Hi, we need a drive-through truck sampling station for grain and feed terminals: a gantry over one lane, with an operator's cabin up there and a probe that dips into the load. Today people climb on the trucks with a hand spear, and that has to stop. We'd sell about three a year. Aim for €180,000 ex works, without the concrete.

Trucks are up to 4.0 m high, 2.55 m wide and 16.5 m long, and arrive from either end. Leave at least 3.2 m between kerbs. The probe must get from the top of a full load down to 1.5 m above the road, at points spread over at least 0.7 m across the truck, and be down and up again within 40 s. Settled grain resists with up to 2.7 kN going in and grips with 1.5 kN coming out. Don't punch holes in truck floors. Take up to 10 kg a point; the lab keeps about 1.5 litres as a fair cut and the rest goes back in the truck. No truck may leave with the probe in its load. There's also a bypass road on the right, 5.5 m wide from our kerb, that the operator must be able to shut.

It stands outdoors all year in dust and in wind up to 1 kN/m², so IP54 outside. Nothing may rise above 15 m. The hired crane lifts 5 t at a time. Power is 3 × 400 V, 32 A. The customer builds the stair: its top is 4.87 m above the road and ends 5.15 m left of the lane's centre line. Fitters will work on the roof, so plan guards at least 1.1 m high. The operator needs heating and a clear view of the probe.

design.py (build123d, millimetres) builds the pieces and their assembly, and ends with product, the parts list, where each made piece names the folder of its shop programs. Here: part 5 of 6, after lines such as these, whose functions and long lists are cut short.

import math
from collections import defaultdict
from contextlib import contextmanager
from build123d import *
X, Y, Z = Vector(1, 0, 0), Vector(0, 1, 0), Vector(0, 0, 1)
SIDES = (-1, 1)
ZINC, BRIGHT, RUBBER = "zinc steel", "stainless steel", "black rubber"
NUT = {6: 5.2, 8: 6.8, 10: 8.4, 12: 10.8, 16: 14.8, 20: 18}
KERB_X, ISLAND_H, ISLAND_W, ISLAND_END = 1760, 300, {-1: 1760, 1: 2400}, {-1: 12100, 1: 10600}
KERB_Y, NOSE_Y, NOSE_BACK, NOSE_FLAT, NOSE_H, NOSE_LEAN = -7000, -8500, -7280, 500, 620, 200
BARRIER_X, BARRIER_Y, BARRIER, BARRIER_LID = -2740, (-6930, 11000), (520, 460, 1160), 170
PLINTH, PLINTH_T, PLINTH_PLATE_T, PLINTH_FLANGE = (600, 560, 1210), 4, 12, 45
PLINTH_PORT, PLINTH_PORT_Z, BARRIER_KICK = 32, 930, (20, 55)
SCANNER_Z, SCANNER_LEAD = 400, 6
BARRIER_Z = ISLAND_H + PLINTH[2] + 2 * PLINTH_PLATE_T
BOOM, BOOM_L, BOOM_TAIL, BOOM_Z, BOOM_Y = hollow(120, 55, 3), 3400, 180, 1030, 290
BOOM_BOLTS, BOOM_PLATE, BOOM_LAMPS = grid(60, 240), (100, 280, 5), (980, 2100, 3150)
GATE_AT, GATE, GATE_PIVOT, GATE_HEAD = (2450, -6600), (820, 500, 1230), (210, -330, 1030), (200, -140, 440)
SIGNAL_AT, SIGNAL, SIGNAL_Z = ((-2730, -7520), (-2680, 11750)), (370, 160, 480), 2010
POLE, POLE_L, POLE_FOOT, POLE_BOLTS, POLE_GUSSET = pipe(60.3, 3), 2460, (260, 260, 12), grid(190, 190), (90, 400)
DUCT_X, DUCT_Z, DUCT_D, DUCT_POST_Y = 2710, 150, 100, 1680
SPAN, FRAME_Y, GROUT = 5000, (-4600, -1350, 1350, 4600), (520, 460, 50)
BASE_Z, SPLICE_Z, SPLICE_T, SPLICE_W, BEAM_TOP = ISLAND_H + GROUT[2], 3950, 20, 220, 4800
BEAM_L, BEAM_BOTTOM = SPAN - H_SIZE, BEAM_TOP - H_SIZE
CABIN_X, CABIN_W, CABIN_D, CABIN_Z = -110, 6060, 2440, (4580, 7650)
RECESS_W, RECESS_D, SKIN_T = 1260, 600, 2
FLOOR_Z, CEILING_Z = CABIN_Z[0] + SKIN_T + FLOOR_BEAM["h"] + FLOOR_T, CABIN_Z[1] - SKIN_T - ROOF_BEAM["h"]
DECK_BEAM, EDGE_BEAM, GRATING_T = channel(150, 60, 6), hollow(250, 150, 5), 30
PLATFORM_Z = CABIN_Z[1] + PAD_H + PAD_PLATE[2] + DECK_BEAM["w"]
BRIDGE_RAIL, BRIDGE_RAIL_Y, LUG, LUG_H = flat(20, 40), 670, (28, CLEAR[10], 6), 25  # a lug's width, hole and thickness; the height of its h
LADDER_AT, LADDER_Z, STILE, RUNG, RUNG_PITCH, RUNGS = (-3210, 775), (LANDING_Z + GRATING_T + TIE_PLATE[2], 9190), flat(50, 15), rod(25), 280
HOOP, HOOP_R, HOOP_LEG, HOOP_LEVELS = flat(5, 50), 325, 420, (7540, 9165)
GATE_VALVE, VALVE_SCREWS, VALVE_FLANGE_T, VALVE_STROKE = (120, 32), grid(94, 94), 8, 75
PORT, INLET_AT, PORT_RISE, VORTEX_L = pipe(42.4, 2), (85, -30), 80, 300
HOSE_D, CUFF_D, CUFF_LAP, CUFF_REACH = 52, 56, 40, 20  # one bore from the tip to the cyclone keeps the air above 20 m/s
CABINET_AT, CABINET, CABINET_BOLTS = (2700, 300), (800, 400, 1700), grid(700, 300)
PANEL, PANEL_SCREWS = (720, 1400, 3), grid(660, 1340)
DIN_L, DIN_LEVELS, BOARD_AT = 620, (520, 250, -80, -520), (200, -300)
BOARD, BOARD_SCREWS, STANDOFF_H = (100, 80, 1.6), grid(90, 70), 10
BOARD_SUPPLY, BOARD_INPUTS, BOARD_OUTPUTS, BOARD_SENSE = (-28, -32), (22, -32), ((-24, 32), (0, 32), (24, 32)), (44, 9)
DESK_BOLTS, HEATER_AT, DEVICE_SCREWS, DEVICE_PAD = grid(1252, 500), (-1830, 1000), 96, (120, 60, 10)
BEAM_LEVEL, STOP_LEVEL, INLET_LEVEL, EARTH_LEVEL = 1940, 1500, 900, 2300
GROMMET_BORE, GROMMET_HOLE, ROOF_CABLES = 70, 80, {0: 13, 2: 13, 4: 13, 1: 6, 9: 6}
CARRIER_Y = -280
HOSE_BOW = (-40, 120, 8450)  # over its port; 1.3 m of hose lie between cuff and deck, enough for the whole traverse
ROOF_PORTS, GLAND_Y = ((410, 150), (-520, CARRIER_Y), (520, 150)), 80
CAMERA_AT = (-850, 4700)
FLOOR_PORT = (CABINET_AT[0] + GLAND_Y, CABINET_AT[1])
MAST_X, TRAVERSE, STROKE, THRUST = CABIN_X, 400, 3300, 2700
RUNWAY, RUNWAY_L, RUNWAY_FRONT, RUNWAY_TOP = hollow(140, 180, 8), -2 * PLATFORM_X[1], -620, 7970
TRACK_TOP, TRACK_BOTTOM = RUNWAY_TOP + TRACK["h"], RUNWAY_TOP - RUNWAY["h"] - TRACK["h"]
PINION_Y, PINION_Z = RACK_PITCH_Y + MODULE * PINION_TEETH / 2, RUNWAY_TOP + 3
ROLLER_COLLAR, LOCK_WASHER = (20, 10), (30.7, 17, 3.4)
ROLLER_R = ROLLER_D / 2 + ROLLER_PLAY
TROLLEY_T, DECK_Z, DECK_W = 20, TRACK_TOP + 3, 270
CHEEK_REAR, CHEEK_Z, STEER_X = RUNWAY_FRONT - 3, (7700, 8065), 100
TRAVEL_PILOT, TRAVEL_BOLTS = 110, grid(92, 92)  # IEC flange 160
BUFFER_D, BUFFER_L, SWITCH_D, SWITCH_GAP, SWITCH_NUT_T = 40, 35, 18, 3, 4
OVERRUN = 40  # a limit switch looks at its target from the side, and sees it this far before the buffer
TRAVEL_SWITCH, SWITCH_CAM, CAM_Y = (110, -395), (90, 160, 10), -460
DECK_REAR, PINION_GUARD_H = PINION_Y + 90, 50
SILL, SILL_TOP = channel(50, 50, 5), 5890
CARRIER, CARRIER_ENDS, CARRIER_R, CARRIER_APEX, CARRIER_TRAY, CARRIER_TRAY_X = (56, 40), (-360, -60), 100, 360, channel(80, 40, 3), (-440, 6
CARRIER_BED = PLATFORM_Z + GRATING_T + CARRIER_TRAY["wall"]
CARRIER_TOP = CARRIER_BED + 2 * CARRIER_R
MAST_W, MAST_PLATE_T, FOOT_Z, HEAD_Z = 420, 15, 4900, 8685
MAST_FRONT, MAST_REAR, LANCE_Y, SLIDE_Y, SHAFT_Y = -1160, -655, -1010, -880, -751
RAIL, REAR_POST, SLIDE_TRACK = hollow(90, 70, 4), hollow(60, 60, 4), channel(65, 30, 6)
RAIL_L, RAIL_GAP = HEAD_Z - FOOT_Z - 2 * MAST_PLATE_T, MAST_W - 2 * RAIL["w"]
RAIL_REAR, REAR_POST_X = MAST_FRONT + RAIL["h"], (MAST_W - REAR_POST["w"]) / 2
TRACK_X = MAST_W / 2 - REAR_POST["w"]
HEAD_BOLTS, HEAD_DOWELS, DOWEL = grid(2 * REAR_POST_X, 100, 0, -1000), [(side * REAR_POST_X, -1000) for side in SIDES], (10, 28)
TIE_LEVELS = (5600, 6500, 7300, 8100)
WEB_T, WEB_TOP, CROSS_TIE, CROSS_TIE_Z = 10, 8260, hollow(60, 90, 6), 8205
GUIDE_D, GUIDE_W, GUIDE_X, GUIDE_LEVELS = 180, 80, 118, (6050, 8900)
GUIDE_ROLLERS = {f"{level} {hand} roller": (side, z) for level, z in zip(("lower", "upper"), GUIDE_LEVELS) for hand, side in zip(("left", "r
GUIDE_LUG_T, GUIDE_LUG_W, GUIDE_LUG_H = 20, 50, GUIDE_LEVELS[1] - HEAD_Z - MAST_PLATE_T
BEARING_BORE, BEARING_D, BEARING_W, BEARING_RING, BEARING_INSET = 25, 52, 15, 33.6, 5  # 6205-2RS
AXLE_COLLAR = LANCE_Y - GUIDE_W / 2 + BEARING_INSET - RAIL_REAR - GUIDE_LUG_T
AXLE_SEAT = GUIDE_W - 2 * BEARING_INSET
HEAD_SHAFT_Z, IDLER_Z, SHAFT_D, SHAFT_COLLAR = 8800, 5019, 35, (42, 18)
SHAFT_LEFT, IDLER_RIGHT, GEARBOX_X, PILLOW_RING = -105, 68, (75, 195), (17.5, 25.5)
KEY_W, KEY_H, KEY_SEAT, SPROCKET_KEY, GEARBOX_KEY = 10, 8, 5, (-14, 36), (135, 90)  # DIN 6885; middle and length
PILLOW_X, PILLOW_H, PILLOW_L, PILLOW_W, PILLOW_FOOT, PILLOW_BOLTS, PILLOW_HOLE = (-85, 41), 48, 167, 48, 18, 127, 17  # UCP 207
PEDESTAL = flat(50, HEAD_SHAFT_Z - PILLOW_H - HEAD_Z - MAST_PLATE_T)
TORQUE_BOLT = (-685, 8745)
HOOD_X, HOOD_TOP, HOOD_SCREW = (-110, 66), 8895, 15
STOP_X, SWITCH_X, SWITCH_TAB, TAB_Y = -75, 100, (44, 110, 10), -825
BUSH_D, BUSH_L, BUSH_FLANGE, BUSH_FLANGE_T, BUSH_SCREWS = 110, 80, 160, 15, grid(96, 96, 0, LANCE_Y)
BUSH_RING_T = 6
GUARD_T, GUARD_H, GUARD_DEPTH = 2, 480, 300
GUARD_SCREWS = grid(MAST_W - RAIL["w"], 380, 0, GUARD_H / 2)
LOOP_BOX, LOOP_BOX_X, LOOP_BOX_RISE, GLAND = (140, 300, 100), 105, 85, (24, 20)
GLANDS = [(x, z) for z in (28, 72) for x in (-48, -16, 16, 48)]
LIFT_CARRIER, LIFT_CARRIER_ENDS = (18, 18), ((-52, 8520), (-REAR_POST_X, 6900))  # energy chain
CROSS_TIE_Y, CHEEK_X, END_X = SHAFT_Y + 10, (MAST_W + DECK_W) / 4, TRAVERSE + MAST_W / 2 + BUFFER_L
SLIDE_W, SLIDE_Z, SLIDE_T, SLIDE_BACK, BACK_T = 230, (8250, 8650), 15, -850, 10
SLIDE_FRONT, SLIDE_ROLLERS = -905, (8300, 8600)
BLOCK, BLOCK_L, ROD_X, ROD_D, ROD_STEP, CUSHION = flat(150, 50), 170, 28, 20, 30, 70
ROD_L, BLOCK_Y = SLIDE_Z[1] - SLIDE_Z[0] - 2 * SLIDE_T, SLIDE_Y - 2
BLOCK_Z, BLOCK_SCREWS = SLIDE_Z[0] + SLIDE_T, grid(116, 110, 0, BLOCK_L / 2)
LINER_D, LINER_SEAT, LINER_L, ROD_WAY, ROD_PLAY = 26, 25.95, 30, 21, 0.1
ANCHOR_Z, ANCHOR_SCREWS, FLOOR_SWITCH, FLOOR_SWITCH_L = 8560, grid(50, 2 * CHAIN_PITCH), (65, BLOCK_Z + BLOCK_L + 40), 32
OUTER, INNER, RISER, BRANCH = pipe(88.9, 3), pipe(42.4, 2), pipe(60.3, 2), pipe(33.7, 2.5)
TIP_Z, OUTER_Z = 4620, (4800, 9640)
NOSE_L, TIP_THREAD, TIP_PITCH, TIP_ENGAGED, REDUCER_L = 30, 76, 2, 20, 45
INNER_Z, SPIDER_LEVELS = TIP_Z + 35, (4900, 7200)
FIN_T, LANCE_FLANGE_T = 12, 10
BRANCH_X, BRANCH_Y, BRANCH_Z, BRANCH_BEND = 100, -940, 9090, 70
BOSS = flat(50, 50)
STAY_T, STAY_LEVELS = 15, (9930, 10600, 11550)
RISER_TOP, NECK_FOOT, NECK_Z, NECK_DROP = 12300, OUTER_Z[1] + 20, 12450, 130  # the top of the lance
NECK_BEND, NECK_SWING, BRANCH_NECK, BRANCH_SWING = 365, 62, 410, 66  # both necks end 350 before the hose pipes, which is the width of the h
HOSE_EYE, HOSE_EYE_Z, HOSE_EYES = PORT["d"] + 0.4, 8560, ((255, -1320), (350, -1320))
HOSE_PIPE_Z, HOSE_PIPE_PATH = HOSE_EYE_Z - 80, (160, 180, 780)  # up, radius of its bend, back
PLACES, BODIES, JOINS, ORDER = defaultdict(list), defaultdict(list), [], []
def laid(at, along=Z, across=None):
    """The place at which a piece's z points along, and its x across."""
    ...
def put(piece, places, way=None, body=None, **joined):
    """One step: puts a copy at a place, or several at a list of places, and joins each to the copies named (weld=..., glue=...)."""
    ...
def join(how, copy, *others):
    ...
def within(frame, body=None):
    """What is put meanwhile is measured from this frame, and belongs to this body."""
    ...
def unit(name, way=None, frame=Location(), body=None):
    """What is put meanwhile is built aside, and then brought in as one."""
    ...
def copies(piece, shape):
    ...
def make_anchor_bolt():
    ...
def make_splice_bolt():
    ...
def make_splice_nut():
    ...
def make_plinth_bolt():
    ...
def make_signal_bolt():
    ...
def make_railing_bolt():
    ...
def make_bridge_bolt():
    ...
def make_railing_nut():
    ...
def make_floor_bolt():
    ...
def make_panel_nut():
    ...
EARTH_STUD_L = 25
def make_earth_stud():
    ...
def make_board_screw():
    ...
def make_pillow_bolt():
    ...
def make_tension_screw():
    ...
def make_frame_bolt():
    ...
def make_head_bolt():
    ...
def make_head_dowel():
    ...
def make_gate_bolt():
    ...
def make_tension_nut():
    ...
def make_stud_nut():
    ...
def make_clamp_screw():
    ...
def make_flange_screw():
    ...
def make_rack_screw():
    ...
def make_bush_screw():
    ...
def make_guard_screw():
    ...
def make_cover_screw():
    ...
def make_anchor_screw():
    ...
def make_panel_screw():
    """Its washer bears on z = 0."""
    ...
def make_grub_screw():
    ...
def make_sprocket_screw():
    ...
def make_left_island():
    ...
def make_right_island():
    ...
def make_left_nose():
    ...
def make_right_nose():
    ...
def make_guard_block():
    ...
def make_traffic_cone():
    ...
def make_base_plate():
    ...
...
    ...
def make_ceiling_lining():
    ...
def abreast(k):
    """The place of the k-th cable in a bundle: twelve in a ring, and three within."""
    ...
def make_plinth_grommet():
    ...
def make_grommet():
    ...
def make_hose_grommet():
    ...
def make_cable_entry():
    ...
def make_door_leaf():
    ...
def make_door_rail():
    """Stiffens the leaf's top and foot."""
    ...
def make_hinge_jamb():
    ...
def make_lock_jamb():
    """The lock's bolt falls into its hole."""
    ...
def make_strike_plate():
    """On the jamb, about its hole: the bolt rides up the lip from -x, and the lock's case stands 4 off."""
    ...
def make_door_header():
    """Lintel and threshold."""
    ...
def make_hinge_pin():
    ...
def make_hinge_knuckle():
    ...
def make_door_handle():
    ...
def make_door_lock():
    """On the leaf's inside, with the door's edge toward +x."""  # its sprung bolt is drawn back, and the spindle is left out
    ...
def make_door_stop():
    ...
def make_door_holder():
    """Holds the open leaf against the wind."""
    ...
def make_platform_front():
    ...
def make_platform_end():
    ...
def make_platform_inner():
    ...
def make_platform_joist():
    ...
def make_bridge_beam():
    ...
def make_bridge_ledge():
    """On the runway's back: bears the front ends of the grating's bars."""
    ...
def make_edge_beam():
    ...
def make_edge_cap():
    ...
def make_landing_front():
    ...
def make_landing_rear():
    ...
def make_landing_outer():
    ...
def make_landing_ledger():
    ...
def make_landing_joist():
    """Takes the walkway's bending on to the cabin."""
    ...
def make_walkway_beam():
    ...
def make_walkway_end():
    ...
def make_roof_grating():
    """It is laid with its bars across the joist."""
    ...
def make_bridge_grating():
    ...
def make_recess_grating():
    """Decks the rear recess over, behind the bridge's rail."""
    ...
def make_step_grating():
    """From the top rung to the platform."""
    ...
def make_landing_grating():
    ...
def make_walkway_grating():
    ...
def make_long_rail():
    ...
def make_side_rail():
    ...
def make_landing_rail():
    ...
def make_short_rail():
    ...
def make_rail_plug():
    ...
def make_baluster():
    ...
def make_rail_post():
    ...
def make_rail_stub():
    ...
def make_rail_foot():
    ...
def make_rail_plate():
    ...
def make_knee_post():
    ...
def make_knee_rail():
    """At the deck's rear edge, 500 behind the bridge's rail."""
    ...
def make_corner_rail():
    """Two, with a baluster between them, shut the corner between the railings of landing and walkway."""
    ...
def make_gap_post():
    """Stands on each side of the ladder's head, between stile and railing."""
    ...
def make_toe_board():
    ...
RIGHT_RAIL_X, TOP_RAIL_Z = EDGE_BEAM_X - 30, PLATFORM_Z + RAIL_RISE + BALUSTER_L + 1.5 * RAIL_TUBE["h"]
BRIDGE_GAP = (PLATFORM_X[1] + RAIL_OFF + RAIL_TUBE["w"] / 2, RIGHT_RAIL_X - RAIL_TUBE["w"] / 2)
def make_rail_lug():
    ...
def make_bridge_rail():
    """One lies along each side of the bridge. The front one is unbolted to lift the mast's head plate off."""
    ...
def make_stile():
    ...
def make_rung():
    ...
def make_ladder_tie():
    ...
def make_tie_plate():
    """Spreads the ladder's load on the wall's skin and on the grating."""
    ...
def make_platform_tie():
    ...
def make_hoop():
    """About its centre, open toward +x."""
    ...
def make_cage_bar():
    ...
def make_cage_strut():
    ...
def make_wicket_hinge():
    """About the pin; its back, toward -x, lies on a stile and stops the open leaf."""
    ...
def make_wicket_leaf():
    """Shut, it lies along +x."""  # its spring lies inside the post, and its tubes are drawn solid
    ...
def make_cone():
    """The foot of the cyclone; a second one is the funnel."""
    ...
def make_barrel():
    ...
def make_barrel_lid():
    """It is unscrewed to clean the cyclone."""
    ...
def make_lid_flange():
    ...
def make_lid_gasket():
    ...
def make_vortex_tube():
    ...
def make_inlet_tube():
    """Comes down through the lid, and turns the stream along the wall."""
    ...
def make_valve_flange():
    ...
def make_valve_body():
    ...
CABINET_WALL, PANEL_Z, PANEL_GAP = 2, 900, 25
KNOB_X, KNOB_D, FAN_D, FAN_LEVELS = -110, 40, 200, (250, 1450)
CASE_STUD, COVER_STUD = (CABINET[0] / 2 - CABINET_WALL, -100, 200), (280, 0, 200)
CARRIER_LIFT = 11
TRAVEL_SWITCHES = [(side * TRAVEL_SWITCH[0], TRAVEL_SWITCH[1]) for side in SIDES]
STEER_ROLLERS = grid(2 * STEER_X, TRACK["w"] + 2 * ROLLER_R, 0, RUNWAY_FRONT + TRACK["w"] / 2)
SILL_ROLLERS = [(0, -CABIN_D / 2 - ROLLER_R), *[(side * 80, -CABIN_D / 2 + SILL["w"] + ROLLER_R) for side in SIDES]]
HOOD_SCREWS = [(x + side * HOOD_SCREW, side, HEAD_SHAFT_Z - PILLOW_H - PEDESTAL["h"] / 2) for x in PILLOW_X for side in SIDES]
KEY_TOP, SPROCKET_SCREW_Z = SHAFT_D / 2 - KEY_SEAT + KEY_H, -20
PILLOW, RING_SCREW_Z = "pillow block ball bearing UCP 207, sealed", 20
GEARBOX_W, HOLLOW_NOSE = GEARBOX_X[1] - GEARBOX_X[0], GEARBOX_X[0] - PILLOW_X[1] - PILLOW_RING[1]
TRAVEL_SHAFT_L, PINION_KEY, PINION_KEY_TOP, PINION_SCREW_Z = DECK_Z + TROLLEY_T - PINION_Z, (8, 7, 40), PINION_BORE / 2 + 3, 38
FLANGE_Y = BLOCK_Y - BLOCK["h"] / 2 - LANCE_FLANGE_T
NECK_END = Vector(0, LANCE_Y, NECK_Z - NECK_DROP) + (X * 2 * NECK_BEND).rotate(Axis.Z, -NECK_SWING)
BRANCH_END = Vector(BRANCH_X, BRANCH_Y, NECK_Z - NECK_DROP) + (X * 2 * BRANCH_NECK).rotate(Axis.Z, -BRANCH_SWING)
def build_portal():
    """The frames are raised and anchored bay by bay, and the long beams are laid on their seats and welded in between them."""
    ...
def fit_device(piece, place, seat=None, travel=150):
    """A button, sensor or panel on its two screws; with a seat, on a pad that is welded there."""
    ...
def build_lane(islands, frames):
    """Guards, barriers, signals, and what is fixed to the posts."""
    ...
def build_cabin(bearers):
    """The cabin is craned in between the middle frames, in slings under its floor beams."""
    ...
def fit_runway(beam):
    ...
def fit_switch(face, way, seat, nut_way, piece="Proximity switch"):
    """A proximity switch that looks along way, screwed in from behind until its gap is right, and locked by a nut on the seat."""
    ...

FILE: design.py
def weld_guide_frame():
    low = FOOT_Z + MAST_PLATE_T
    foot = put("Foot plate", Pos(Z=FOOT_Z))
    rails = put("Guide rail", [Pos(side * (MAST_W - RAIL["w"]) / 2, MAST_FRONT + RAIL["h"] / 2, low) for side in SIDES], Z * 100, weld=foot)
    posts = put("Rear post", [Pos(side * REAR_POST_X, SLIDE_Y, low) for side in SIDES], Z * 100, weld=foot)
    for side, rail, post in zip(SIDES, rails, posts):
        put("Slide track", laid((side * TRACK_X, SLIDE_Y, low), Z, Y * side), Z * 3900, weld=post)
        put("Mast tie", [laid((side * REAR_POST_X, RAIL_REAR, z), Y) for z in TIE_LEVELS], X * side * 100, weld=[rail, post])
        put("Guide lug", laid((side * GUIDE_X, RAIL_REAR + GUIDE_LUG_T, GUIDE_LEVELS[0]), -Y), [Y * 30, X * side * 200], weld=rail)
    put("Sill bracket", Pos(Z=SILL_TOP + 3), -Y * 200, weld=rails)
    top_bar = put("Top bar", laid((-RAIL_GAP / 2, MAST_FRONT + RAIL["h"] / 2, low + RAIL_L - RAIL["w"] / 2), X, Z), -Y * 250, weld=rails)
    flange = put("Head flange", Pos(Z=low + RAIL_L), Z * 100, weld=[*rails, *posts, top_bar])
    put("Head dowel", [Pos(*spot, low + RAIL_L) for spot in HEAD_DOWELS], Z * 100, press=flange)
    webs = [put("Trolley web", laid((side * (MAST_W - WEB_T) / 2 - WEB_T / 2, 0, 0), X), Y * 300, weld=post) for side, post in zip(SIDES, posts)]
    tie = put("Cross tie", laid((WEB_T - MAST_W / 2, CROSS_TIE_Y, CROSS_TIE_Z), X), Y * 200, weld=webs)
    put("Earth stud", laid((-LOOP_BOX_X, CROSS_TIE_Y + CROSS_TIE["w"] / 2, CROSS_TIE_Z), Y), Y * 200, weld=tie)
    cheeks = [put("Trolley cheek", laid((side * CHEEK_X, CHEEK_REAR, 0), -Y), Y * 100, weld=web) for side, web in zip(SIDES, webs)]
    deck = put("Trolley deck", Pos(Z=DECK_Z), Y * 100, weld=cheeks)
    put("Pinion guard", Pos(Z=DECK_Z + TROLLEY_T - PINION_GUARD_H), Y * 200, weld=deck)
    arm = put("Carrier arm", laid((CARRIER_ENDS[1] - WEB_T / 2, 0, 0), X), Z * 100, weld=deck)
    put("Switch tab", laid((SWITCH_X, TAB_Y + SWITCH_TAB[2], low), -Y), Y * 300, weld=foot)
    return posts[0], arm, put("Hose eye", Pos(Z=HOSE_EYE_Z), -Y * 100, weld=rails[1])


def weld_head_plate():
    top = HEAD_Z + MAST_PLATE_T
    head = put("Head plate", Pos(Z=HEAD_Z))
    put("Guide lug", [laid((side * GUIDE_X, RAIL_REAR + GUIDE_LUG_T, GUIDE_LEVELS[1]), -Y) for side in SIDES], Z * 100, weld=head)
    put("Pedestal", [laid((x, SHAFT_Y + PILLOW_L / 2, top + PEDESTAL["h"] / 2), -Y) for x in PILLOW_X], Z * 300, weld=head)
    put("Torque tab", laid((GEARBOX_X[1], 0, 0), X), Z * 300, weld=head)
    put("Switch tab", laid((SWITCH_X, TAB_Y, HEAD_Z), Y), -Z * 100, weld=head)


def build_slide():
    """The slide with the sprung block that carries the lance. Its rollers are fitted before it goes into the tracks."""
    back = put("Slide back", laid((0, SLIDE_BACK + BACK_T, 0), -Y))
    sides = put("Slide side", [laid((side * (SLIDE_W - SLIDE_T) / 2 - SLIDE_T / 2, 0, 0), X) for side in SIDES], -Y * 100, weld=back)
    put("Slide shelf", [Pos(Z=SLIDE_Z[0]), Pos(Z=SLIDE_Z[1] - SLIDE_T)], -Y * 100, weld=[back, *sides])
    put("Chain anchor", laid((0, SLIDE_BACK + BACK_T, ANCHOR_Z), Y, -X), Y * 50)
    put("Anchor screw", [laid((x, SLIDE_BACK, ANCHOR_Z + z), -Y) for x, z in ANCHOR_SCREWS], -Y * 100)
    fit_switch((FLOOR_SWITCH[0], BLOCK_Y + BLOCK["h"] / 2 + SWITCH_GAP, FLOOR_SWITCH[1]), -Y, (FLOOR_SWITCH[0], SLIDE_BACK + BACK_T, FLOOR_SWITCH[1]), Y, "Floor switch")
    fit_device("Lift carrier end", laid((LIFT_CARRIER_ENDS[0][0], SLIDE_BACK + BACK_T, LIFT_CARRIER_ENDS[0][1]), Y, Z))
    with unit("sprung block", -Y * 100, Pos(0, BLOCK_Y, BLOCK_Z)):
        block = put("Lance block", Pos(), body="lance")
        for z, way in ((0, -Z), (BLOCK_L - LINER_L, Z)):
            put("Block bush", [Pos(side * ROD_X, 0, z) for side in SIDES], way * 50, "lance", press=block)
        put("Floor spring", [Pos(side * ROD_X, 0, BLOCK_L) for side in SIDES], Z * 50)
        put("Cushion rod", [Pos(side * ROD_X, 0, 0) for side in SIDES], Z * 400)
    for z, way in ((SLIDE_Z[0], -Z), (SLIDE_Z[1], Z)):
        put("Clamp screw", [laid((side * ROD_X, BLOCK_Y, z), way) for side in SIDES], way * 50)


def fit_slide_rollers():
    for side in SIDES:
        put("Slide roller", [laid((side * SLIDE_W / 2, SLIDE_Y, z), X * side) for z in SLIDE_ROLLERS], X * side * 50)
        for piece, inset in (("Lock washer", 0), ("Stud nut", LOCK_WASHER[2])):
            put(piece, [laid((side * (SLIDE_W / 2 - SLIDE_T - inset), SLIDE_Y, z), -X * side) for z in SLIDE_ROLLERS], [-X * side * (14 - inset), -Y * 100])


def track_rollers(seats, way, thickness, travel, nut_way=None):
    """Cam followers on a plate: their rings stand out from it along way, and the nuts lie behind it."""
    put("Track roller", [laid(seat, way) for seat in seats], way * travel)
    for piece, inset in (("Lock washer", 0), ("Stud nut", LOCK_WASHER[2])):
        put(piece, [laid(Vector(seat) - way * (thickness + inset), -way) for seat in seats], nut_way or -way * 20)


def build_guide_roller(name, side, z, way):
    with unit("guide roller", way, laid((side * GUIDE_X, RAIL_REAR + GUIDE_LUG_T, z), Y)):
        roller = put("Guide roller", Pos(Z=AXLE_COLLAR - BEARING_INSET), body=name)
        for seat, end in ((AXLE_COLLAR, -Z), (AXLE_COLLAR + AXLE_SEAT - BEARING_W, Z)):
            put("Bearing outer", Pos(Z=seat), end * 40, name, press=roller)
            put("Bearing inner", Pos(Z=seat), "with")
        put("Guide axle", Pos(), -Z * 100)
        put("Circlip", Pos(Z=AXLE_COLLAR + AXLE_SEAT), Z * 20)


def build_sprocket_shaft(shaft, body):
    """Along z, with its key up along x."""
    put(shaft, Pos(), body=body)
    put("Sprocket key", Pos(SHAFT_D / 2 - KEY_SEAT, 0, SPROCKET_KEY[0]), X * 30, body)
    put("Sprocket", Pos(), -Z * 150, body)
    put("Sprocket screw", laid((KEY_TOP + 12, 0, SPROCKET_SCREW_Z), X), X * 50, body)
    for z, way in zip(PILLOW_X, (-Z, Z)):
        put("Pillow ring", Pos(Z=z), way * 200, body)
        put("Pillow block", Pos(Z=z), "with")
        put("Grub screw", laid((SHAFT_D / 2 + 8, 0, z + RING_SCREW_Z), X), X * 100, body)


def build_lance():
    with within(Pos(0, LANCE_Y, 0)):
        with unit("inner tube"):
            inner = put("Inner tube", Pos(Z=INNER_Z))
            for z in SPIDER_LEVELS:
                put("Spider", Pos(Z=z), Z * 5000, weld=inner)
            reducer = put("Reducer", Pos(Z=OUTER_Z[1]), Z * 100, weld=inner)
        outer = put("Outer tube", Pos(Z=OUTER_Z[0]), -Z * 5200, weld=reducer)
        put("Tip socket", Pos(Z=OUTER_Z[0]), -Z * 200, weld=outer)
        fin = put("Lance fin", laid((-FIN_T / 2, OUTER["d"] / 2, BLOCK_Z), X), Y * 100, weld=outer)
        put("Lance flange", laid((0, FLANGE_Y + LANCE_FLANGE_T - LANCE_Y, BLOCK_Z), -Y), Y * 100, weld=fin)
        boss = put("Branch boss", laid((0, 0, BRANCH_Z), Y), Y * 200, weld=outer)
        with unit("neck", Z * 100):
            neck = put("Neck tube", Pos(Z=NECK_FOOT) * Rot(Z=-NECK_SWING))
            cap = put("Riser cap", Pos(Z=RISER_TOP), -Z * 2700, weld=neck)
            riser = put("Riser", Pos(Z=OUTER_Z[1] + REDUCER_L), -Z * 2700, weld=cap)
        join("weld", riser, reducer)
        stays = put("Pipe stay", [Pos(Z=z) for z in STAY_LEVELS], Y * 200, weld=riser)
        branch = put("Air branch", Pos(BOSS["w"] / 2, BRANCH_Y - LANCE_Y, BRANCH_Z), X * 500, weld=[boss, *stays])
        put("Probe tip", Pos(Z=TIP_Z), -Z * 200)
    put("Hose cuff", laid(NECK_END, -Z), -Z * 100, clamp=neck)
    put("Branch cuff", laid(BRANCH_END, -Z), -Z * 100, clamp=branch)


def build_mast():
    with unit("mast", Z * 5000, Pos(MAST_X, 0, 0), "trolley"):
        post, arm, hose_eye = weld_guide_frame()
        with unit("slide", Z * 600, body="slide"):
            build_slide()
            fit_slide_rollers()
        with unit("head plate", Z * 100):
            weld_head_plate()
        put("Head bolt", [Pos(*spot, HEAD_Z + MAST_PLATE_T) for spot in HEAD_BOLTS], Z * 300)
        fit_device("Lift carrier end", laid((LIFT_CARRIER_ENDS[1][0], SLIDE_Y + REAR_POST["h"] / 2, LIFT_CARRIER_ENDS[1][1]), Y, Z), post)
        fit_device("Carrier end", Pos(CARRIER_ENDS[1], CARRIER_Y, CARRIER_TOP), arm)
        track_rollers([(side * CHEEK_X, CHEEK_REAR, TRACK_TOP + ROLLER_R) for side in SIDES], Y, TROLLEY_T, 300)
        track_rollers([(x, y, DECK_Z) for x, y in STEER_ROLLERS], -Z, TROLLEY_T, 60)
        track_rollers([(x, y, SILL_TOP + 3) for x, y in SILL_ROLLERS], -Z, MAST_PLATE_T, 60)
        put("Buffer", Pos(STOP_X, BLOCK_Y, FOOT_Z + MAST_PLATE_T), [Z * 60, -Y * 400])
        put("Buffer", laid((STOP_X, BLOCK_Y, HEAD_Z), -Z), -Z * 20)
        for z in (SLIDE_Z[0] - STROKE + OVERRUN, SLIDE_Z[1] - OVERRUN):
            fit_switch((SWITCH_X, SLIDE_BACK + BACK_T + SWITCH_GAP, z), -Y, (SWITCH_X, TAB_Y + SWITCH_TAB[2], z), Y)
        for x, y in TRAVEL_SWITCHES:
            fit_switch((x, y, RUNWAY_TOP + SWITCH_CAM[2] + SWITCH_GAP), -Z, (x, y, DECK_Z), -Z)
        put("Guide bush", Pos(0, LANCE_Y, FOOT_Z + MAST_PLATE_T), [Z * 100, -Y * 400])
        put("Bush ring", Pos(0, LANCE_Y, FOOT_Z + MAST_PLATE_T + BUSH_FLANGE_T), [Z * 60, -Y * 400])
        put("Bush screw", [Pos(x, y, FOOT_Z + MAST_PLATE_T + BUSH_FLANGE_T + BUSH_RING_T) for x, y in BUSH_SCREWS], [Z * 60, -Y * 400])
        for name, (side, z) in GUIDE_ROLLERS.items():
            build_guide_roller(name, side, z, [Z * GUIDE_LUG_T, X * side * 300])
        feet = [(x, SHAFT_Y + side * PILLOW_BOLTS / 2) for x in PILLOW_X for side in SIDES]
        with unit("idler", [X * 60, -Y * 400], laid((0, SHAFT_Y, IDLER_Z), X, Z)):
            build_sprocket_shaft("Idler shaft", "idler")
        for z in (FOOT_Z + MAST_PLATE_T, IDLER_Z - PILLOW_H - NUT[16]):
            put("Tension nut", [Pos(x, y, z) for x, y in feet], Y * 300)
        put("Tension screw", [Pos(x, y, IDLER_Z - PILLOW_H + PILLOW_FOOT) for x, y in feet], [Z * 200, Y * 400])
        put("Tension nut", [Pos(x, y, FOOT_Z - NUT[16]) for x, y in feet], -Z * 200)
        with unit("lift drive", X * 400, laid((0, SHAFT_Y, HEAD_SHAFT_Z), X, Z)):
            build_sprocket_shaft("Head shaft", "head shaft")
            put("Gearbox key", Pos(SHAFT_D / 2 - KEY_SEAT, 0, GEARBOX_KEY[0]), X * 100, "head shaft")
            put("Lift output", Pos(Z=GEARBOX_X[0]), Z * 200, "head shaft")
            put("Lift gearmotor", Pos(Z=GEARBOX_X[0]), "with")
            put("End washer", Pos(Z=GEARBOX_X[1] + 1), Z * 50, "head shaft")
            put("Frame bolt", Pos(Z=GEARBOX_X[1] + 7), Z * 50, "head shaft")
        put("Pillow bolt", [Pos(x, y, HEAD_SHAFT_Z - PILLOW_H + PILLOW_FOOT) for x, y in feet], Z * 400)
        put("Frame bolt", laid((GEARBOX_X[1] + WEB_T, *TORQUE_BOLT), X), X * 100)
        put("Lift chain", laid((0, SHAFT_Y, IDLER_Z), X, Z), "threaded")
        with unit("hood", Z * 300):
            rear = put("Hood half", laid((HOOD_X[0], SHAFT_Y, 0), X))
            front = put("Hood half", laid((HOOD_X[1], SHAFT_Y, 0), -X, -Y), -Y * 50, weld=rear)
            put("Hood end", laid((HOOD_X[0] - GUARD_T, 0, 0), X), -X * 50, weld=[rear, front])
        for way in SIDES:
            put("Cover screw", [laid((x, SHAFT_Y + side * (PILLOW_L / 2 + GUARD_T), z), Y * side) for x, side, z in HOOD_SCREWS if side == way], [Y * way * 30, Z * 400])
        put("Junction box", laid((LOOP_BOX_X, CROSS_TIE_Y + CROSS_TIE["w"] / 2, CROSS_TIE_Z), Y, -X), [Y * 120, X * 400])
        put("Cover screw", [laid((LOOP_BOX_X + side * (LOOP_BOX[0] / 2 + 10), CROSS_TIE_Y + CROSS_TIE["w"] / 2 + 4, CROSS_TIE_Z), Y) for side in SIDES], Y * 400)
        put("Foot guard", Pos(0, MAST_FRONT, FOOT_Z + MAST_PLATE_T), -Y * 500)
        put("Guard screw", [laid((x, MAST_FRONT - GUARD_T, FOOT_Z + MAST_PLATE_T + z), -Y) for x, z in GUARD_SCREWS], -Y * 200)
        rise, bend, run = HOSE_PIPE_PATH
        for spot in HOSE_EYES:
            with within(Pos(*spot, HOSE_PIPE_Z)):
                tube = put("Hose pipe", Pos(), Z * 400, weld=hose_eye)
                put("Hose cuff", laid((0, 0, 0), -Z), -Z * 100, clamp=tube)
                put("Hose cuff", laid((0, bend + run, rise + bend), Y), Y * 100, clamp=tube)
    with within(Pos(MAST_X, 0, 0), "trolley"):
        track_rollers([(side * CHEEK_X, CHEEK_REAR, TRACK_BOTTOM - ROLLER_R) for side in SIDES], Y, TROLLEY_T, 2000, [-Y * 20, -Z * 60, Y * 2000])
        with unit("traverse drive", [Z * 70, -X * 400, Z * 1000], Pos(0, PINION_Y, 0)):
            put("Travel gearmotor", Pos(Z=DECK_Z + TROLLEY_T))
            put("Travel output", Pos(Z=DECK_Z + TROLLEY_T) * Rot(Z=-90), "with", "pinion")
            put("Pinion", Pos(Z=PINION_Z) * Rot(Z=-90), -Z * 100, "pinion")
            put("Grub screw", laid((0, -PINION_KEY_TOP - 8, PINION_Z + PINION_SCREW_Z), -Y), -Y * 100, "pinion")
        for side in SIDES:
            put("Flange screw", [Pos(x, PINION_Y + y, DECK_Z + TROLLEY_T + 10) for x, y in TRAVEL_BOLTS if x * side > 0], [Z * 30, X * side * 400, Z * 1000])
        with unit("lance", Z * 4600, body="lance"):
            build_lance()
        put("Clamp screw", [laid((x, FLANGE_Y, BLOCK_Z + z), -Y) for x, z in BLOCK_SCREWS], -Y * 400, "lance")


def close_recess(cheeks):
    """What goes in once the mast hangs."""
    with within(Pos(CABIN_X, 0, 0)):
        put("Sill guide", laid((-RECESS_W / 2, (SILL["w"] - CABIN_D) / 2, SILL_TOP), X, -Y), [-Z * 40, -Y * 300], weld=cheeks)
        ends = (BRIDGE_GAP[0] + LUG_H, BRIDGE_GAP[1] - LUG_H)
        for j in SIDES:
            inside, outside = [j * (BRIDGE_RAIL_Y + way * LUG[2] / 2) for way in SIDES]
            put("Bridge rail", laid((BRIDGE_GAP[0] + 2, inside - j * BRIDGE_RAIL["w"] / 2, TOP_RAIL_Z), X), -Y * j * 300)
            put("Bridge bolt", [laid((x, inside - j * BRIDGE_RAIL["w"], TOP_RAIL_Z), -Y * j) for x in ends], -Y * j * 100)
            put("Railing nut", [laid((x, outside, TOP_RAIL_Z), Y * j) for x in ends], Y * j * 100)


# ---------------------------------------------------------------- hoses, and the cables
# The clips, ties and trunking that hold and relieve them every half metre are left out

def cable(d, *corners, finish=RUBBER):
    """Straight runs with round bends. A corner is a point on the frame, or (body, point)."""
    spots = [corner if isinstance(corner, tuple) else ("frame", corner) for corner in corners]
    legs = [b - a for (_, a), (_, b) in zip(spots, spots[1:])]
    through = [(*spots[0], legs[0])]
    for (body, point), before, after in zip(spots[1:], legs, legs[1:]):
        reach = min(6 * d, 0.48 * before.length, 0.48 * after.length)
        through += [(body, point - before.normalized() * reach, before), (body, point + after.normalized() * reach, after)]
    return curve(d, *through, (*spots[-1], legs[-1]), finish=finish)


def curve(d, *through, finish=RUBBER):
    return {"d": d, "finish": finish, "through": [[body, [round(v, 1) for v in point], [round(v, 3) for v in way.normalized()]] for body, point, way in through]}


def cabin(x, y, z):
    return Vector(CABIN_X + x, y, z)


def trolley(x, y, z):
    return "trolley", Vector(MAST_X + x, y, z)


def plug(copy, at, way, reach=60):
    """The last two corners of a cable that ends on a copy, at a point of the piece."""
    piece, _, k = copy.rpartition("-")
    body = next(body for body, members in BODIES.items() if copy in members)
    return [(body, (PLACES[piece][int(k) - 1] * Pos(Vector(at) + way * out)).position) for out in (reach, 0)]


def panel(x, z, out):
    """In the cabinet, measured from the middle of the mounting panel."""
    return cabin(CABINET_AT[0] + CABINET[1] / 2 - PANEL_GAP - PANEL[2] - out, CABINET_AT[1] - x, FLOOR_Z + PANEL_Z + z)


def upward(k):
    """From the terminal row, out at the cabinet's top, to the ceiling."""
    x, gland = 25 * k - 220, cabin(*FLOOR_PORT, 0) + abreast(k)
    return [panel(x, DIN_LEVELS[3], 52), panel(x, DIN_LEVELS[3], 240), panel(x, 620, 240), gland + Z * (FLOOR_Z + CABINET[2] - 90), gland + Z * tray_level(k)]


def tray_level(k):
    return CEILING_Z - 20 - 14 * k


def downward(k):
    """From the terminal row, out through the cabinet's floor."""
    x, gland = 25 * k - 220, cabin(*FLOOR_PORT, 0) + abreast(k)
    return [panel(x, DIN_LEVELS[3] - 30, 25), panel(x, DIN_LEVELS[3] - 130, 25), gland + Z * (FLOOR_Z + 100), gland + Z * (CABIN_Z[0] - 180 - 14 * k)]

def hoses():
    """Both hang from the lance in a loop before the cabin, to the hose pipes, and go on through the roof: the sample to the cyclone, the air from the blower."""
    # The loops sink by half of the lance's stroke; here their lowest points stay with the trolley
    sample, _, air = (cabin(*port, 0) for port in ROOF_PORTS)
    end = lambda copy: plug(copy, (0, 0, CUFF_REACH), Z)[1]
    inlet, outlet, suction, pressure, sample_foot, sample_rear, air_foot, air_rear, neck = (end(f"Hose cuff-{n}") for n in range(1, 10))
    through_roof = lambda port: [("frame", port + HOSE_BOW, X / 8 - Z), *[("frame", port + Z * z, -Z) for z in (PLATFORM_Z + GRATING_T, 7450)]]
    bottom = lambda top, foot, z: (*trolley((top.X + foot[0]) / 2, (top.Y + foot[1]) / 2, z), Vector(foot[0] - top.X, foot[1] - top.Y))
    belly = Vector(620, BRANCH_END.Y, 8750)  # the stiff air hose bows out to the right
    return [
        curve(HOSE_D, (*neck, -Z), (*trolley(NECK_END.X, NECK_END.Y, 8200), -Z), bottom(NECK_END, HOSE_EYES[0], 8020), (*trolley(*HOSE_EYES[0], 8200), Z), (*sample_foot, Z)),
        curve(HOSE_D, (*end("Branch cuff-1"), -Z), (*trolley(*belly), -Z), bottom(belly, HOSE_EYES[1], 8170), (*air_foot, Z)),
        curve(HOSE_D, (*sample_rear, Y), *through_roof(sample), ("frame", cabin(800, -200, 7100), X - Y), ("frame", inlet[1] + Z * 200, -Z), (*inlet, -Z)),
        curve(HOSE_D, (*air_rear, Y), *through_roof(air), ("frame", cabin(850, 150, 7100), X), ("frame", pressure[1] + (0, -400, 600), -Z), (*pressure, Y)),
        curve(HOSE_D, (*outlet, Z), ("frame", outlet[1] + (-20, 250, 250), Y), ("frame", suction[1] + (0, -600, 800), -Z), (*suction, Y)),
        # An earth strap from the mast's head takes the static charge off the sample line.
        curve(16, (*trolley(20, -1130, HEAD_Z + MAST_PLATE_T), Z), (*trolley(100, -1180, 8830), X - Y), (*trolley(HOSE_EYES[0][0] - PORT["d"] / 2, HOSE_EYES[0][1], 8620), X - Z)),
    ]


EARTH = "#9cc020 plastic"


def carrier_loop(across=0):
    """Through the traverse's energy chain, from the fixed end to the moving one."""  # its bend is drawn as fast to the trolley
    (low, high), y = [z + DEVICE_PAD[2] + CARRIER_LIFT + CARRIER[1] / 2 for z in (CARRIER_BED, CARRIER_TOP)], CARRIER_Y + across
    return [cabin(CARRIER_ENDS[0] + 30, y, low), trolley(CARRIER_APEX, y, low), trolley(CARRIER_APEX, y, high), trolley(CARRIER_ENDS[1] + 30, y, high)]


def lift_loop():
    """Through the lift's energy chain, which hangs in a U behind the slide."""  # its bend is drawn where it lies at full stroke
    (moving, top), (fixed, middle), y = *LIFT_CARRIER_ENDS, SLIDE_BACK + BACK_T + CARRIER_LIFT + LIFT_CARRIER[1] / 2
    return [trolley(fixed, y, middle - 30), trolley(fixed, y, 5100), trolley(moving, y, 5100), ("slide", cabin(moving, y, top - 30))]


def mast_cables():
    port, under_deck = cabin(*ROOF_PORTS[1], 0), CABIN_Z[1] + 70
    to_roof = lambda k: [*upward(k), cabin(ROOF_PORTS[1][0], FLOOR_PORT[1], tray_level(k)) + abreast(k), port + abreast(k) + Z * tray_level(k)]
    gland = lambda n, way, reach: plug("Junction box-1", (GLANDS[n][0], LOOP_BOX_RISE + way * (LOOP_BOX[1] / 2 + GLAND[1]), GLANDS[n][1]), Y * way, reach)[::-1]
    switch = lambda n, reach: plug(f"Proximity switch-{n}", (0, 0, -62), -Z, reach)
    trailing = []
    for n, k in enumerate((4, 0, 2)):
        loop = carrier_loop(16 * n - 16)
        y, low, high = loop[0].Y, loop[0].Z, loop[-1][1].Z
        trailing.append(cable(ROOF_CABLES[k], *to_roof(k), port + abreast(k) + Z * low, cabin(CARRIER_ENDS[0] - 45, y, low), *loop[1:3], *[trolley(CARRIER_ENDS[1] - 110, y, z) for z in (high, 8620)], *gland(4 + n, 1, 160)[::-1]))
    loop, stile = lift_loop(), (LADDER_AT[0] - 40, LADDER_AT[1] - HOOP_R - 10)
    (_, fixed), (_, moving), hung = loop[0], loop[-1], SLIDE_Z[1] - 10
    return [
        cable(CARRIER[1] + 10, *carrier_loop(), finish="black plastic"),
        cable(LIFT_CARRIER[1], *loop, finish="black plastic"),
        *trailing,
        cable(ROOF_CABLES[1], *to_roof(1), port + abreast(1) + Z * under_deck, cabin(ROOF_PORTS[1][0], 300, under_deck), cabin(670, 300, under_deck), cabin(670, 300, 7960), *plug("Stop button-3", (0, 35, 30), Y, 30)),
        cable(ROOF_CABLES[9], *to_roof(9), port + abreast(9) + Z * under_deck, cabin(-640, stile[1], under_deck), cabin(*stile, under_deck), cabin(*stile, 8635), cabin(stile[0], stile[1] + 60, 8635),
              *plug("Wicket switch-1", (-35, 0, 25), -X, 80)),
        cable(12, *gland(3, 1, 110), *plug("Lift gearmotor-1", (-38, -248, -28), -X, 90)),
        cable(7, *gland(0, 1, 180), trolley(135, -126, 8660), *plug("Lift gearmotor-1", (12, -565, GEARBOX_W / 2), -Y)),
        cable(12, *gland(2, 1, 90), trolley(130, -370, 8550), *plug("Travel gearmotor-1", (50, 90, 264), X, 80)),
        cable(7, *gland(7, 1, 80), *plug("Travel gearmotor-1", (29, 0, 510), X)),
        cable(5, *gland(3, -1, 32), trolley(57, CROSS_TIE_Y, 8088), trolley(-REAR_POST_X, CROSS_TIE_Y, 8088), ("trolley", Vector(fixed.X, fixed.Y, 8088)), *loop[1:3],
              ("slide", Vector(moving.X, moving.Y, hung - 60)), *[("slide", cabin(x, SLIDE_BACK + BACK_T + 6, hung)) for x in (LIFT_CARRIER_ENDS[0][0], FLOOR_SWITCH[0])],
              *plug("Floor switch-1", (0, 0, -FLOOR_SWITCH_L), -Z, 32)),
        cable(5, *gland(0, -1, 32), *[trolley(REAR_POST_X, SLIDE_Y + REAR_POST["h"] / 2 + 5, z) for z in (8088, 5150)], trolley(REAR_POST_X, -735, 5100), *switch(1, 40)),
        cable(5, *gland(1, 1, 150), *switch(2, 40)),
        cable(5, *gland(7, -1, 32), trolley(-TRAVEL_SWITCH[0], -639, 8088), *switch(3, 43)),
        cable(5, *gland(5, -1, 32), *switch(4, 43)),
        cable(6, *gland(6, -1, 40), trolley(-LOOP_BOX_X, -646, 8080), *plug("Earth stud-2", (0, 0, EARTH_STUD_L), Z, 40), finish=EARTH),
    ]


def cabin_cables():
    def along_ceiling(k, d, ends):
        x, y, _ = ends[0][1]
        return cable(d, *upward(k), Vector(x, FLOOR_PORT[1] + abreast(k).Y, tray_level(k)), Vector(x, y, tray_level(k)), *ends)
    return [
        along_ceiling(3, 10, plug("Blower-1", (50, 0, 320), X, 200)),
        along_ceiling(5, 6, plug("Valve body-1", (GATE_VALVE[0] / 2 + VALVE_STROKE + 160, 0, -GATE_VALVE[1] / 2), X)),
        along_ceiling(6, 6, plug("Stop button-1", (0, 35, 30), Y, 80)),
        along_ceiling(7, 9, plug("Console-1", (0, -200, 60), -Y)),
        along_ceiling(8, 6, plug("Stop button-2", (0, -35, 30), -Y, 220)),
        along_ceiling(11, 9, plug("Heater-1", (370, 0, 200), X)),
    ]


def lane_cables():
    def down_post(k, side, z):
        y, over = FRAME_Y[2] + 125 + 5 * k, downward(k)
        across = [Vector(side * 2300, y, BEAM_BOTTOM - 15) for side in (1, -1)] if side < 0 else []
        return [*over, Vector(over[-1].X, y, over[-1].Z), *across, Vector(side * (2590 - 6 * k), y, SPLICE_Z + 200), Vector(side * (2590 - 6 * k), y, z)]

    def by_duct(k, side, y):
        duct = Vector(side * DUCT_X, 0, DUCT_Z) + Vector(abreast(k).X, 0, abreast(k).Y)
        return [*down_post(k, side, 620), Vector(duct.X, DUCT_POST_Y, 480), duct + Y * DUCT_POST_Y, duct + Y * y]
    outlet, port = ISLAND_H + NOSE_H + POLE_FOOT[2] + SIGNAL_Z - LEAD_DROP, ISLAND_H + PLINTH_PLATE_T + PLINTH_PORT_Z
    return [
        cable(18, *down_post(0, 1, INLET_LEVEL + 420), *plug("Mains inlet-1", (0, -80, 50), -Y, 200)),
        *[cable(4, *plug(f"Boom-{n}", (0, BOOM["h"] / 2, BOOM_TAIL), -Y, 20 + 5 * k)[::-1], *plug(f"Boom-{n}", (BOOM["w"] / 2, 0, BOOM_TAIL + x), -X, 60)) for n in (1, 2) for k, x in enumerate(BOOM_LAMPS)],
        cable(12, *by_duct(2, 1, GATE_AT[1]), Vector(DUCT_X, GATE_AT[1], ISLAND_H)),
        *[cable(10, *by_duct(k, -1, y), Vector(BARRIER_X, y, ISLAND_H), Vector(BARRIER_X, y, BARRIER_Z)) for k, y in zip((6, 7), BARRIER_Y)],
        cable(8, *by_duct(14, 1, GATE_AT[1]), Vector(DUCT_X - 20, GATE_AT[1], ISLAND_H)),
        *[cable(8, *by_duct(k, -1, y), Vector(BARRIER_X + 15, y, ISLAND_H), Vector(BARRIER_X + 15, y, BARRIER_Z)) for k, y in zip((12, 13), BARRIER_Y)],
        *[cable(SCANNER_LEAD, *plug(f"Boom scanner-{n}", (0, -45, 40), -Y, port - ISLAND_H - SCANNER_Z - 45)[::-1], Vector(BARRIER_X, y + 15, port), Vector(BARRIER_X, y + 15, BARRIER_Z)) for n, y in enumerate(BARRIER_Y, 1)],
        cable(SCANNER_LEAD, *plug("Boom scanner-3", (0, 45, 40), Y)[::-1], *plug("Gate drive-1", (GATE[0] / 2, 0, SCANNER_Z + 105), X, 40)[1:]),
        *[cable(7, *by_duct(k, -1, y), Vector(x, y, ISLAND_H + NOSE_H - 100), Vector(x, y, outlet), Vector(x - 130, y, outlet), *plug(f"Signal-{n}", (-230, 0, (1 - looks) * SIGNAL[2] / 2), -Z * looks, 90))
          for n, k, looks, (x, y) in zip((1, 2), (1, 11), (1, -1), SIGNAL_AT)],
        *[cable(6, *down_post(k, side, STOP_LEVEL + 200), *plug(f"Stop button-{n}", (0, -35, 30), -Y)) for n, k, side in ((4, 8, -1), (5, 4, 1))],
        *[cable(5, *down_post(k, side, BEAM_LEVEL + 100), Vector(side * (BEAM_L / 2 - 35), FRAME_Y[2] + 125, BEAM_LEVEL + 100), *plug(f"Light barrier-{n}", (0, -side * 15, 25), -Y * side, 100))
          for n, k, side in ((1, 9, -1), (2, 5, 1))],
        cable(6, *downward(3), cabin(2400, FLOOR_PORT[1], CABIN_Z[0] - 220), cabin(2200, FLOOR_PORT[1], CABIN_Z[0] - 10), cabin(RECESS_W / 2 - 30, FLOOR_PORT[1], CABIN_Z[0] - 10),
              *plug("Camera-1", (0, 38, 20), Y, CAMERA_AT[1] - CABIN_Z[0] - 28)),
        cable(8, *down_post(10, 1, EARTH_LEVEL + 100), *plug("Earth stud-3", (0, 0, EARTH_STUD_L), Z), finish=EARTH),
    ]


def cabinet_wires():
    """From the underside of one device, round its front, to the top of another."""
    heights = {"Breaker row": 90, "Blower starter": 170, "Barrier contactor": 80, "Power supply": 125, "Controller": 100, "Safety relay": 100, "Inverter": 200, "Terminal row": 60}
    pairs = [("Breaker row-1", "Terminal row-1"), *[("Breaker row-1", other) for other in ("Inverter-1", "Inverter-2", "Blower starter-1", "Barrier contactor-1", "Power supply-1")],
             *[("Power supply-1", other) for other in ("Controller-1", "Safety relay-1")], *[("Safety relay-1", other) for other in ("Inverter-1", "Inverter-2", "Blower starter-1", "Barrier contactor-1", "Terminal row-1")],
             *[("Controller-1", other) for other in ("Inverter-1", "Inverter-2", "Blower starter-1", "Safety relay-1", "Terminal row-1")],
             *[(one, "Terminal row-1") for one in ("Inverter-1", "Inverter-2", "Blower starter-1", "Barrier contactor-1")]]

    def end(copy, way, k):
        corners = plug(copy, (36 * k / len(pairs) - 18, way * heights[copy.rpartition("-")[0]] / 2, 20), Y * way, 30)
        return [corners[0][1] - X * (160 + 2 * k), *corners]
    wires = [cable(5, *end(one, -1, k)[::-1], *end(other, 1, k), finish="grey plastic") for k, (one, other) in enumerate(pairs)]
    for k, (other, way, spot) in enumerate((("Safety relay-1", -1, BOARD_SUPPLY), ("Controller-1", -1, BOARD_INPUTS), ("Controller-1", -1, BOARD_SENSE), *[("Terminal row-1", 1, spot) for spot in BOARD_OUTPUTS])):
        wires.append(cable(5, *end(other, way, 4 * k)[::-1], *plug("Brake board-1", (*spot, BOARD[2]), Z, 170), finish="grey plastic"))
    stud = Vector(CASE_STUD) - X * EARTH_STUD_L
    wires += [cable(6, *plug("Terminal row-1", (195, -30, 20), -Y, 100)[::-1], *plug("Enclosure-1", stud, -X), finish=EARTH),
              cable(6, *plug("Enclosure-1", stud, -X, 30)[::-1], *plug("Earth stud-1", (0, 0, EARTH_STUD_L), Z, 200), finish=EARTH)]
    return [*wires, cable(4, panel(-240, DIN_LEVELS[3] - 30, 25), panel(-240, FAN_LEVELS[0] - PANEL_Z, 25), *plug("Filter fan-1", (0, 0, -46), -Z), finish="grey plastic")]


def hinge(name, at, axis, on="trolley", **more):
    return {"name": name, "type": "hinge", "on": on, "moves": name, "at": list(at), "axis": list(axis), **more}


if __name__ == "__main__":
    islands, frames, bearers = build_portal()
    house = build_cabin(bearers)
    fit_runway(house["runway"])
    build_mast()
    close_recess(house["cheeks"])
    loose_cones = build_lane(islands, frames)

    assembly = Compound(children=[
        *copies("Anchor bolt", make_anchor_bolt()),  # Anchor bolt
        *copies("Splice bolt", make_splice_bolt()),  # Splice bolt
        *copies("Splice nut", make_splice_nut()),  # Splice nut
        *copies("Plinth bolt", make_plinth_bolt()),  # Plinth bolt
        *copies("Signal bolt", make_signal_bolt()),  # Signal bolt
        *copies("Railing bolt", make_railing_bolt()),  # Railing bolt
        *copies("Bridge bolt", make_bridge_bolt()),  # Bridge bolt
        *copies("Railing nut", make_railing_nut()),  # Railing nut
        *copies("Floor bolt", make_floor_bolt()),  # Floor bolt
        *copies("Panel nut", make_panel_nut()),  # Panel nut
        *copies("Earth stud", make_earth_stud()),  # Earth stud
        *copies("Board screw", make_board_screw()),  # Board screw
        *copies("Pillow bolt", make_pillow_bolt()),  # Pillow bolt
        *copies("Tension screw", make_tension_screw()),  # Tension screw
        *copies("Frame bolt", make_frame_bolt()),  # Frame bolt
        *copies("Head bolt", make_head_bolt()),  # Head bolt
        *copies("Head dowel", make_head_dowel()),  # Head dowel
        *copies("Gate bolt", make_gate_bolt()),  # Gate bolt
        *copies("Tension nut", make_tension_nut()),  # Tension nut
        *copies("Stud nut", make_stud_nut()),  # Stud nut
        *copies("Clamp screw", make_clamp_screw()),  # Clamp screw
        *copies("Flange screw", make_flange_screw()),  # Flange screw
        *copies("Rack screw", make_rack_screw()),  # Rack screw
        *copies("Bush screw", make_bush_screw()),  # Bush screw
        *copies("Guard screw", make_guard_screw()),  # Guard screw
        *copies("Cover screw", make_cover_screw()),  # Cover screw
        *copies("Anchor screw", make_anchor_screw()),  # Anchor screw
        *copies("Panel screw", make_panel_screw()),  # Panel screw
        *copies("Grub screw", make_grub_screw()),  # Grub screw
        *copies("Sprocket screw", make_sprocket_screw()),  # Sprocket screw
        *copies("Left island", make_left_island()),  # Left island
        *copies("Right island", make_right_island()),  # Right island
        *copies("Left nose", make_left_nose()),  # Left nose
        *copies("Right nose", make_right_nose()),  # Right nose
        *copies("Guard block", make_guard_block()),  # Guard block
        *copies("Traffic cone", make_traffic_cone()),  # Traffic cone
        *copies("Base plate", make_base_plate()),  # Base plate
        *copies("Anchor washer", make_anchor_washer()),  # Anchor washer
        *copies("Post flange", make_post_flange()),  # Post flange
        *copies("Post web", make_post_web()),  # Post web
        *copies("Foot gusset", make_foot_gusset()),  # Foot gusset
        *copies("Splice plate", make_splice_plate()),  # Splice plate
        *copies("Stub flange", make_stub_flange()),  # Stub flange
        *copies("Stub web", make_stub_web()),  # Stub web
        *copies("Post cap", make_post_cap()),  # Post cap
        *copies("Rib", make_rib()),  # Rib
        *copies("Beam flange", make_beam_flange()),  # Beam flange
        *copies("Beam web", make_beam_web()),  # Beam web
        *copies("Haunch web", make_haunch_web()),  # Haunch web
        *copies("Haunch flange", make_haunch_flange()),  # Haunch flange
        *copies("Purlin flange", make_purlin_flange()),  # Purlin flange
        *copies("Purlin web", make_purlin_web()),  # Purlin web
        *copies("Bearer flange", make_bearer_flange()),  # Bearer flange
        *copies("Bearer web", make_bearer_web()),  # Bearer web
        *copies("Side brace", make_side_brace()),  # Side brace
        *copies("Side tray", make_side_tray()),  # Side tray
        *copies("Tray gusset", make_tray_gusset()),  # Tray gusset
        *copies("Arm foot", make_arm_foot()),  # Arm foot
        *copies("Arm cheek", make_arm_cheek()),  # Arm cheek
        *copies("Arm web", make_arm_web()),  # Arm web
        *copies("Jib flange", make_jib_flange()),  # Jib flange
        *copies("Jib web", make_jib_web()),  # Jib web
        *copies("Chain eye", make_chain_eye()),  # Chain eye
        *copies("Hanger chain", make_hanger_chain()),  # Hanger chain
        *copies("Height bar", make_height_bar()),  # Height bar
        *copies("Bar cap", make_bar_cap()),  # Bar cap
        *copies("Plinth half", make_plinth_half()),  # Plinth half
        *copies("Plinth foot", make_plinth_foot()),  # Plinth foot
        *copies("Plinth top", make_plinth_top()),  # Plinth top
        *copies("Barrier drive", make_barrier_drive()),  # Barrier drive
        *copies("Barrier hub", make_barrier_hub()),  # Barrier hub
        *copies("Boom", make_boom()),  # Boom
        *copies("Boom plate", make_boom_plate()),  # Boom plate
        *copies("Boom plug", make_boom_plug()),  # Boom plug
        *copies("Gate plug", make_gate_plug()),  # Gate plug
        *copies("Pole plug", make_pole_plug()),  # Pole plug
        *copies("Boom lamp", make_boom_lamp()),  # Boom lamp
        *copies("Gate drive", make_gate_drive()),  # Gate drive
        *copies("Gate head", make_gate_head()),  # Gate head
        *copies("Gate boom", make_gate_boom()),  # Gate boom
        *copies("Gate tip", make_gate_tip()),  # Gate tip
        *copies("Nut plate", make_nut_plate()),  # Nut plate
        *copies("Pole foot", make_pole_foot()),  # Pole foot
        *copies("Signal pole", make_signal_pole()),  # Signal pole
        *copies("Pole sleeve", make_pole_sleeve()),  # Pole sleeve
        *copies("Pole gusset", make_pole_gusset()),  # Pole gusset
        *copies("Signal", make_signal()),  # Signal
        *copies("Corner post", make_corner_post()),  # Corner post
        *copies("Floor front beam", make_floor_front_beam()),  # Floor front beam
        *copies("Floor joist", make_floor_joist()),  # Floor joist
        *copies("Floor cheek beam", make_floor_cheek_beam()),  # Floor cheek beam
        *copies("Floor link beam", make_floor_link_beam()),  # Floor link beam
        *copies("Floor tie", make_floor_tie()),  # Floor tie
        *copies("Roof front beam", make_roof_front_beam()),  # Roof front beam
        *copies("Roof joist", make_roof_joist()),  # Roof joist
        *copies("Roof cheek beam", make_roof_cheek_beam()),  # Roof cheek beam
        *copies("Roof link beam", make_roof_link_beam()),  # Roof link beam
        *copies("Roof tie", make_roof_tie()),  # Roof tie
        *copies("Cabin foot", make_cabin_foot()),  # Cabin foot
        *copies("Root plate", make_root_plate()),  # Root plate
        *copies("Passage rail", make_passage_rail()),  # Passage rail
        *copies("Left floor", make_left_floor()),  # Left floor
        *copies("Right floor", make_right_floor()),  # Right floor
        *copies("Floor pad", make_floor_pad()),  # Floor pad
        *copies("Middle floor", make_middle_floor()),  # Middle floor
        *copies("Front wall", make_front_wall()),  # Front wall
        *copies("End wall", make_end_wall()),  # End wall
        *copies("Door wall", make_door_wall()),  # Door wall
        *copies("Ladder wall", make_ladder_wall()),  # Ladder wall
        *copies("Cheek wall", make_cheek_wall()),  # Cheek wall
        *copies("Recess wall", make_recess_wall()),  # Recess wall
        *copies("Block roof", make_block_roof()),  # Block roof
        *copies("Middle roof", make_middle_roof()),  # Middle roof
        *copies("Left soffit", make_left_soffit()),  # Left soffit
        *copies("Middle soffit", make_middle_soffit()),  # Middle soffit
        *copies("Right soffit", make_right_soffit()),  # Right soffit
        *copies("Port soffit", make_port_soffit()),  # Port soffit
        *copies("Front fascia", make_front_fascia()),  # Front fascia
        *copies("End fascia", make_end_fascia()),  # End fascia
        *copies("Recess fascia", make_recess_fascia()),  # Recess fascia
        *copies("Base trim", make_base_trim()),  # Base trim
        *copies("Drip edge", make_drip_edge()),  # Drip edge
        *copies("Shutter drip", make_shutter_drip()),  # Shutter drip
        *copies("Roof pad", make_roof_pad()),  # Roof pad
        *copies("Pad plate", make_pad_plate()),  # Pad plate
        *copies("Sill guide", make_sill_guide()),  # Sill guide
        *copies("Window frame", make_window_frame()),  # Window frame
        *copies("Tall frame", make_tall_frame()),  # Tall frame
        *copies("Window pane", make_window_pane()),  # Window pane
        *copies("Tall pane", make_tall_pane()),  # Tall pane
        *copies("Front lining", make_front_lining()),  # Front lining
        *copies("End lining", make_end_lining()),  # End lining
        *copies("Door lining", make_door_lining()),  # Door lining
        *copies("Cheek lining", make_cheek_lining()),  # Cheek lining
        *copies("Ceiling lining", make_ceiling_lining()),  # Ceiling lining
        *copies("Plinth grommet", make_plinth_grommet()),  # Plinth grommet
        *copies("Grommet", make_grommet()),  # Grommet
        *copies("Hose grommet", make_hose_grommet()),  # Hose grommet
        *copies("Cable entry", make_cable_entry()),  # Cable entry
        *copies("Door leaf", make_door_leaf()),  # Door leaf
        *copies("Door rail", make_door_rail()),  # Door rail
        *copies("Hinge jamb", make_hinge_jamb()),  # Hinge jamb
        *copies("Lock jamb", make_lock_jamb()),  # Lock jamb
        *copies("Strike plate", make_strike_plate()),  # Strike plate
        *copies("Door header", make_door_header()),  # Door header
        *copies("Hinge pin", make_hinge_pin()),  # Hinge pin
        *copies("Hinge knuckle", make_hinge_knuckle()),  # Hinge knuckle
        *copies("Door handle", make_door_handle()),  # Door handle
        *copies("Door lock", make_door_lock()),  # Door lock
        *copies("Door stop", make_door_stop()),  # Door stop
        *copies("Door holder", make_door_holder()),  # Door holder
        *copies("Platform front", make_platform_front()),  # Platform front
        *copies("Platform end", make_platform_end()),  # Platform end
        *copies("Platform inner", make_platform_inner()),  # Platform inner
        *copies("Platform joist", make_platform_joist()),  # Platform joist
        *copies("Bridge beam", make_bridge_beam()),  # Bridge beam
        *copies("Bridge ledge", make_bridge_ledge()),  # Bridge ledge
        *copies("Edge beam", make_edge_beam()),  # Edge beam
        *copies("Edge cap", make_edge_cap()),  # Edge cap
        *copies("Landing front", make_landing_front()),  # Landing front
        *copies("Landing rear", make_landing_rear()),  # Landing rear
        *copies("Landing outer", make_landing_outer()),  # Landing outer
        *copies("Landing ledger", make_landing_ledger()),  # Landing ledger
        *copies("Landing joist", make_landing_joist()),  # Landing joist
        *copies("Walkway beam", make_walkway_beam()),  # Walkway beam
        *copies("Walkway end", make_walkway_end()),  # Walkway end
        *copies("Roof grating", make_roof_grating()),  # Roof grating
        *copies("Bridge grating", make_bridge_grating()),  # Bridge grating
        *copies("Recess grating", make_recess_grating()),  # Recess grating
        *copies("Step grating", make_step_grating()),  # Step grating
        *copies("Landing grating", make_landing_grating()),  # Landing grating
        *copies("Walkway grating", make_walkway_grating()),  # Walkway grating
        *copies("Long rail", make_long_rail()),  # Long rail
        *copies("Side rail", make_side_rail()),  # Side rail
        *copies("Landing rail", make_landing_rail()),  # Landing rail
        *copies("Short rail", make_short_rail()),  # Short rail
        *copies("Rail plug", make_rail_plug()),  # Rail plug
        *copies("Baluster", make_baluster()),  # Baluster
        *copies("Rail post", make_rail_post()),  # Rail post
        *copies("Rail stub", make_rail_stub()),  # Rail stub
        *copies("Rail foot", make_rail_foot()),  # Rail foot
        *copies("Rail plate", make_rail_plate()),  # Rail plate
        *copies("Knee post", make_knee_post()),  # Knee post
        *copies("Knee rail", make_knee_rail()),  # Knee rail
        *copies("Corner rail", make_corner_rail()),  # Corner rail
        *copies("Gap post", make_gap_post()),  # Gap post
        *copies("Toe board", make_toe_board()),  # Toe board
        *copies("Rail lug", make_rail_lug()),  # Rail lug
        *copies("Bridge rail", make_bridge_rail()),  # Bridge rail
        *copies("Stile", make_stile()),  # Stile
        *copies("Rung", make_rung()),  # Rung
        *copies("Ladder tie", make_ladder_tie()),  # Ladder tie
        *copies("Tie plate", make_tie_plate()),  # Tie plate
        *copies("Platform tie", make_platform_tie()),  # Platform tie
        *copies("Hoop", make_hoop()),  # Hoop
        *copies("Cage bar", make_cage_bar()),  # Cage bar
        *copies("Cage strut", make_cage_strut()),  # Cage strut
        *copies("Wicket hinge", make_wicket_hinge()),  # Wicket hinge
        *copies("Wicket leaf", make_wicket_leaf()),  # Wicket leaf
        *copies("Cone", make_cone()),  # Cone
        *copies("Barrel", make_barrel()),  # Barrel
        *copies("Barrel lid", make_barrel_lid()),  # Barrel lid
        *copies("Lid flange", make_lid_flange()),  # Lid flange
        *copies("Lid gasket", make_lid_gasket()),  # Lid gasket
        *copies("Vortex tube", make_vortex_tube()),  # Vortex tube
        *copies("Inlet tube", make_inlet_tube()),  # Inlet tube
        *copies("Valve flange", make_valve_flange()),  # Valve flange
        *copies("Valve body", make_valve_body()),  # Valve body
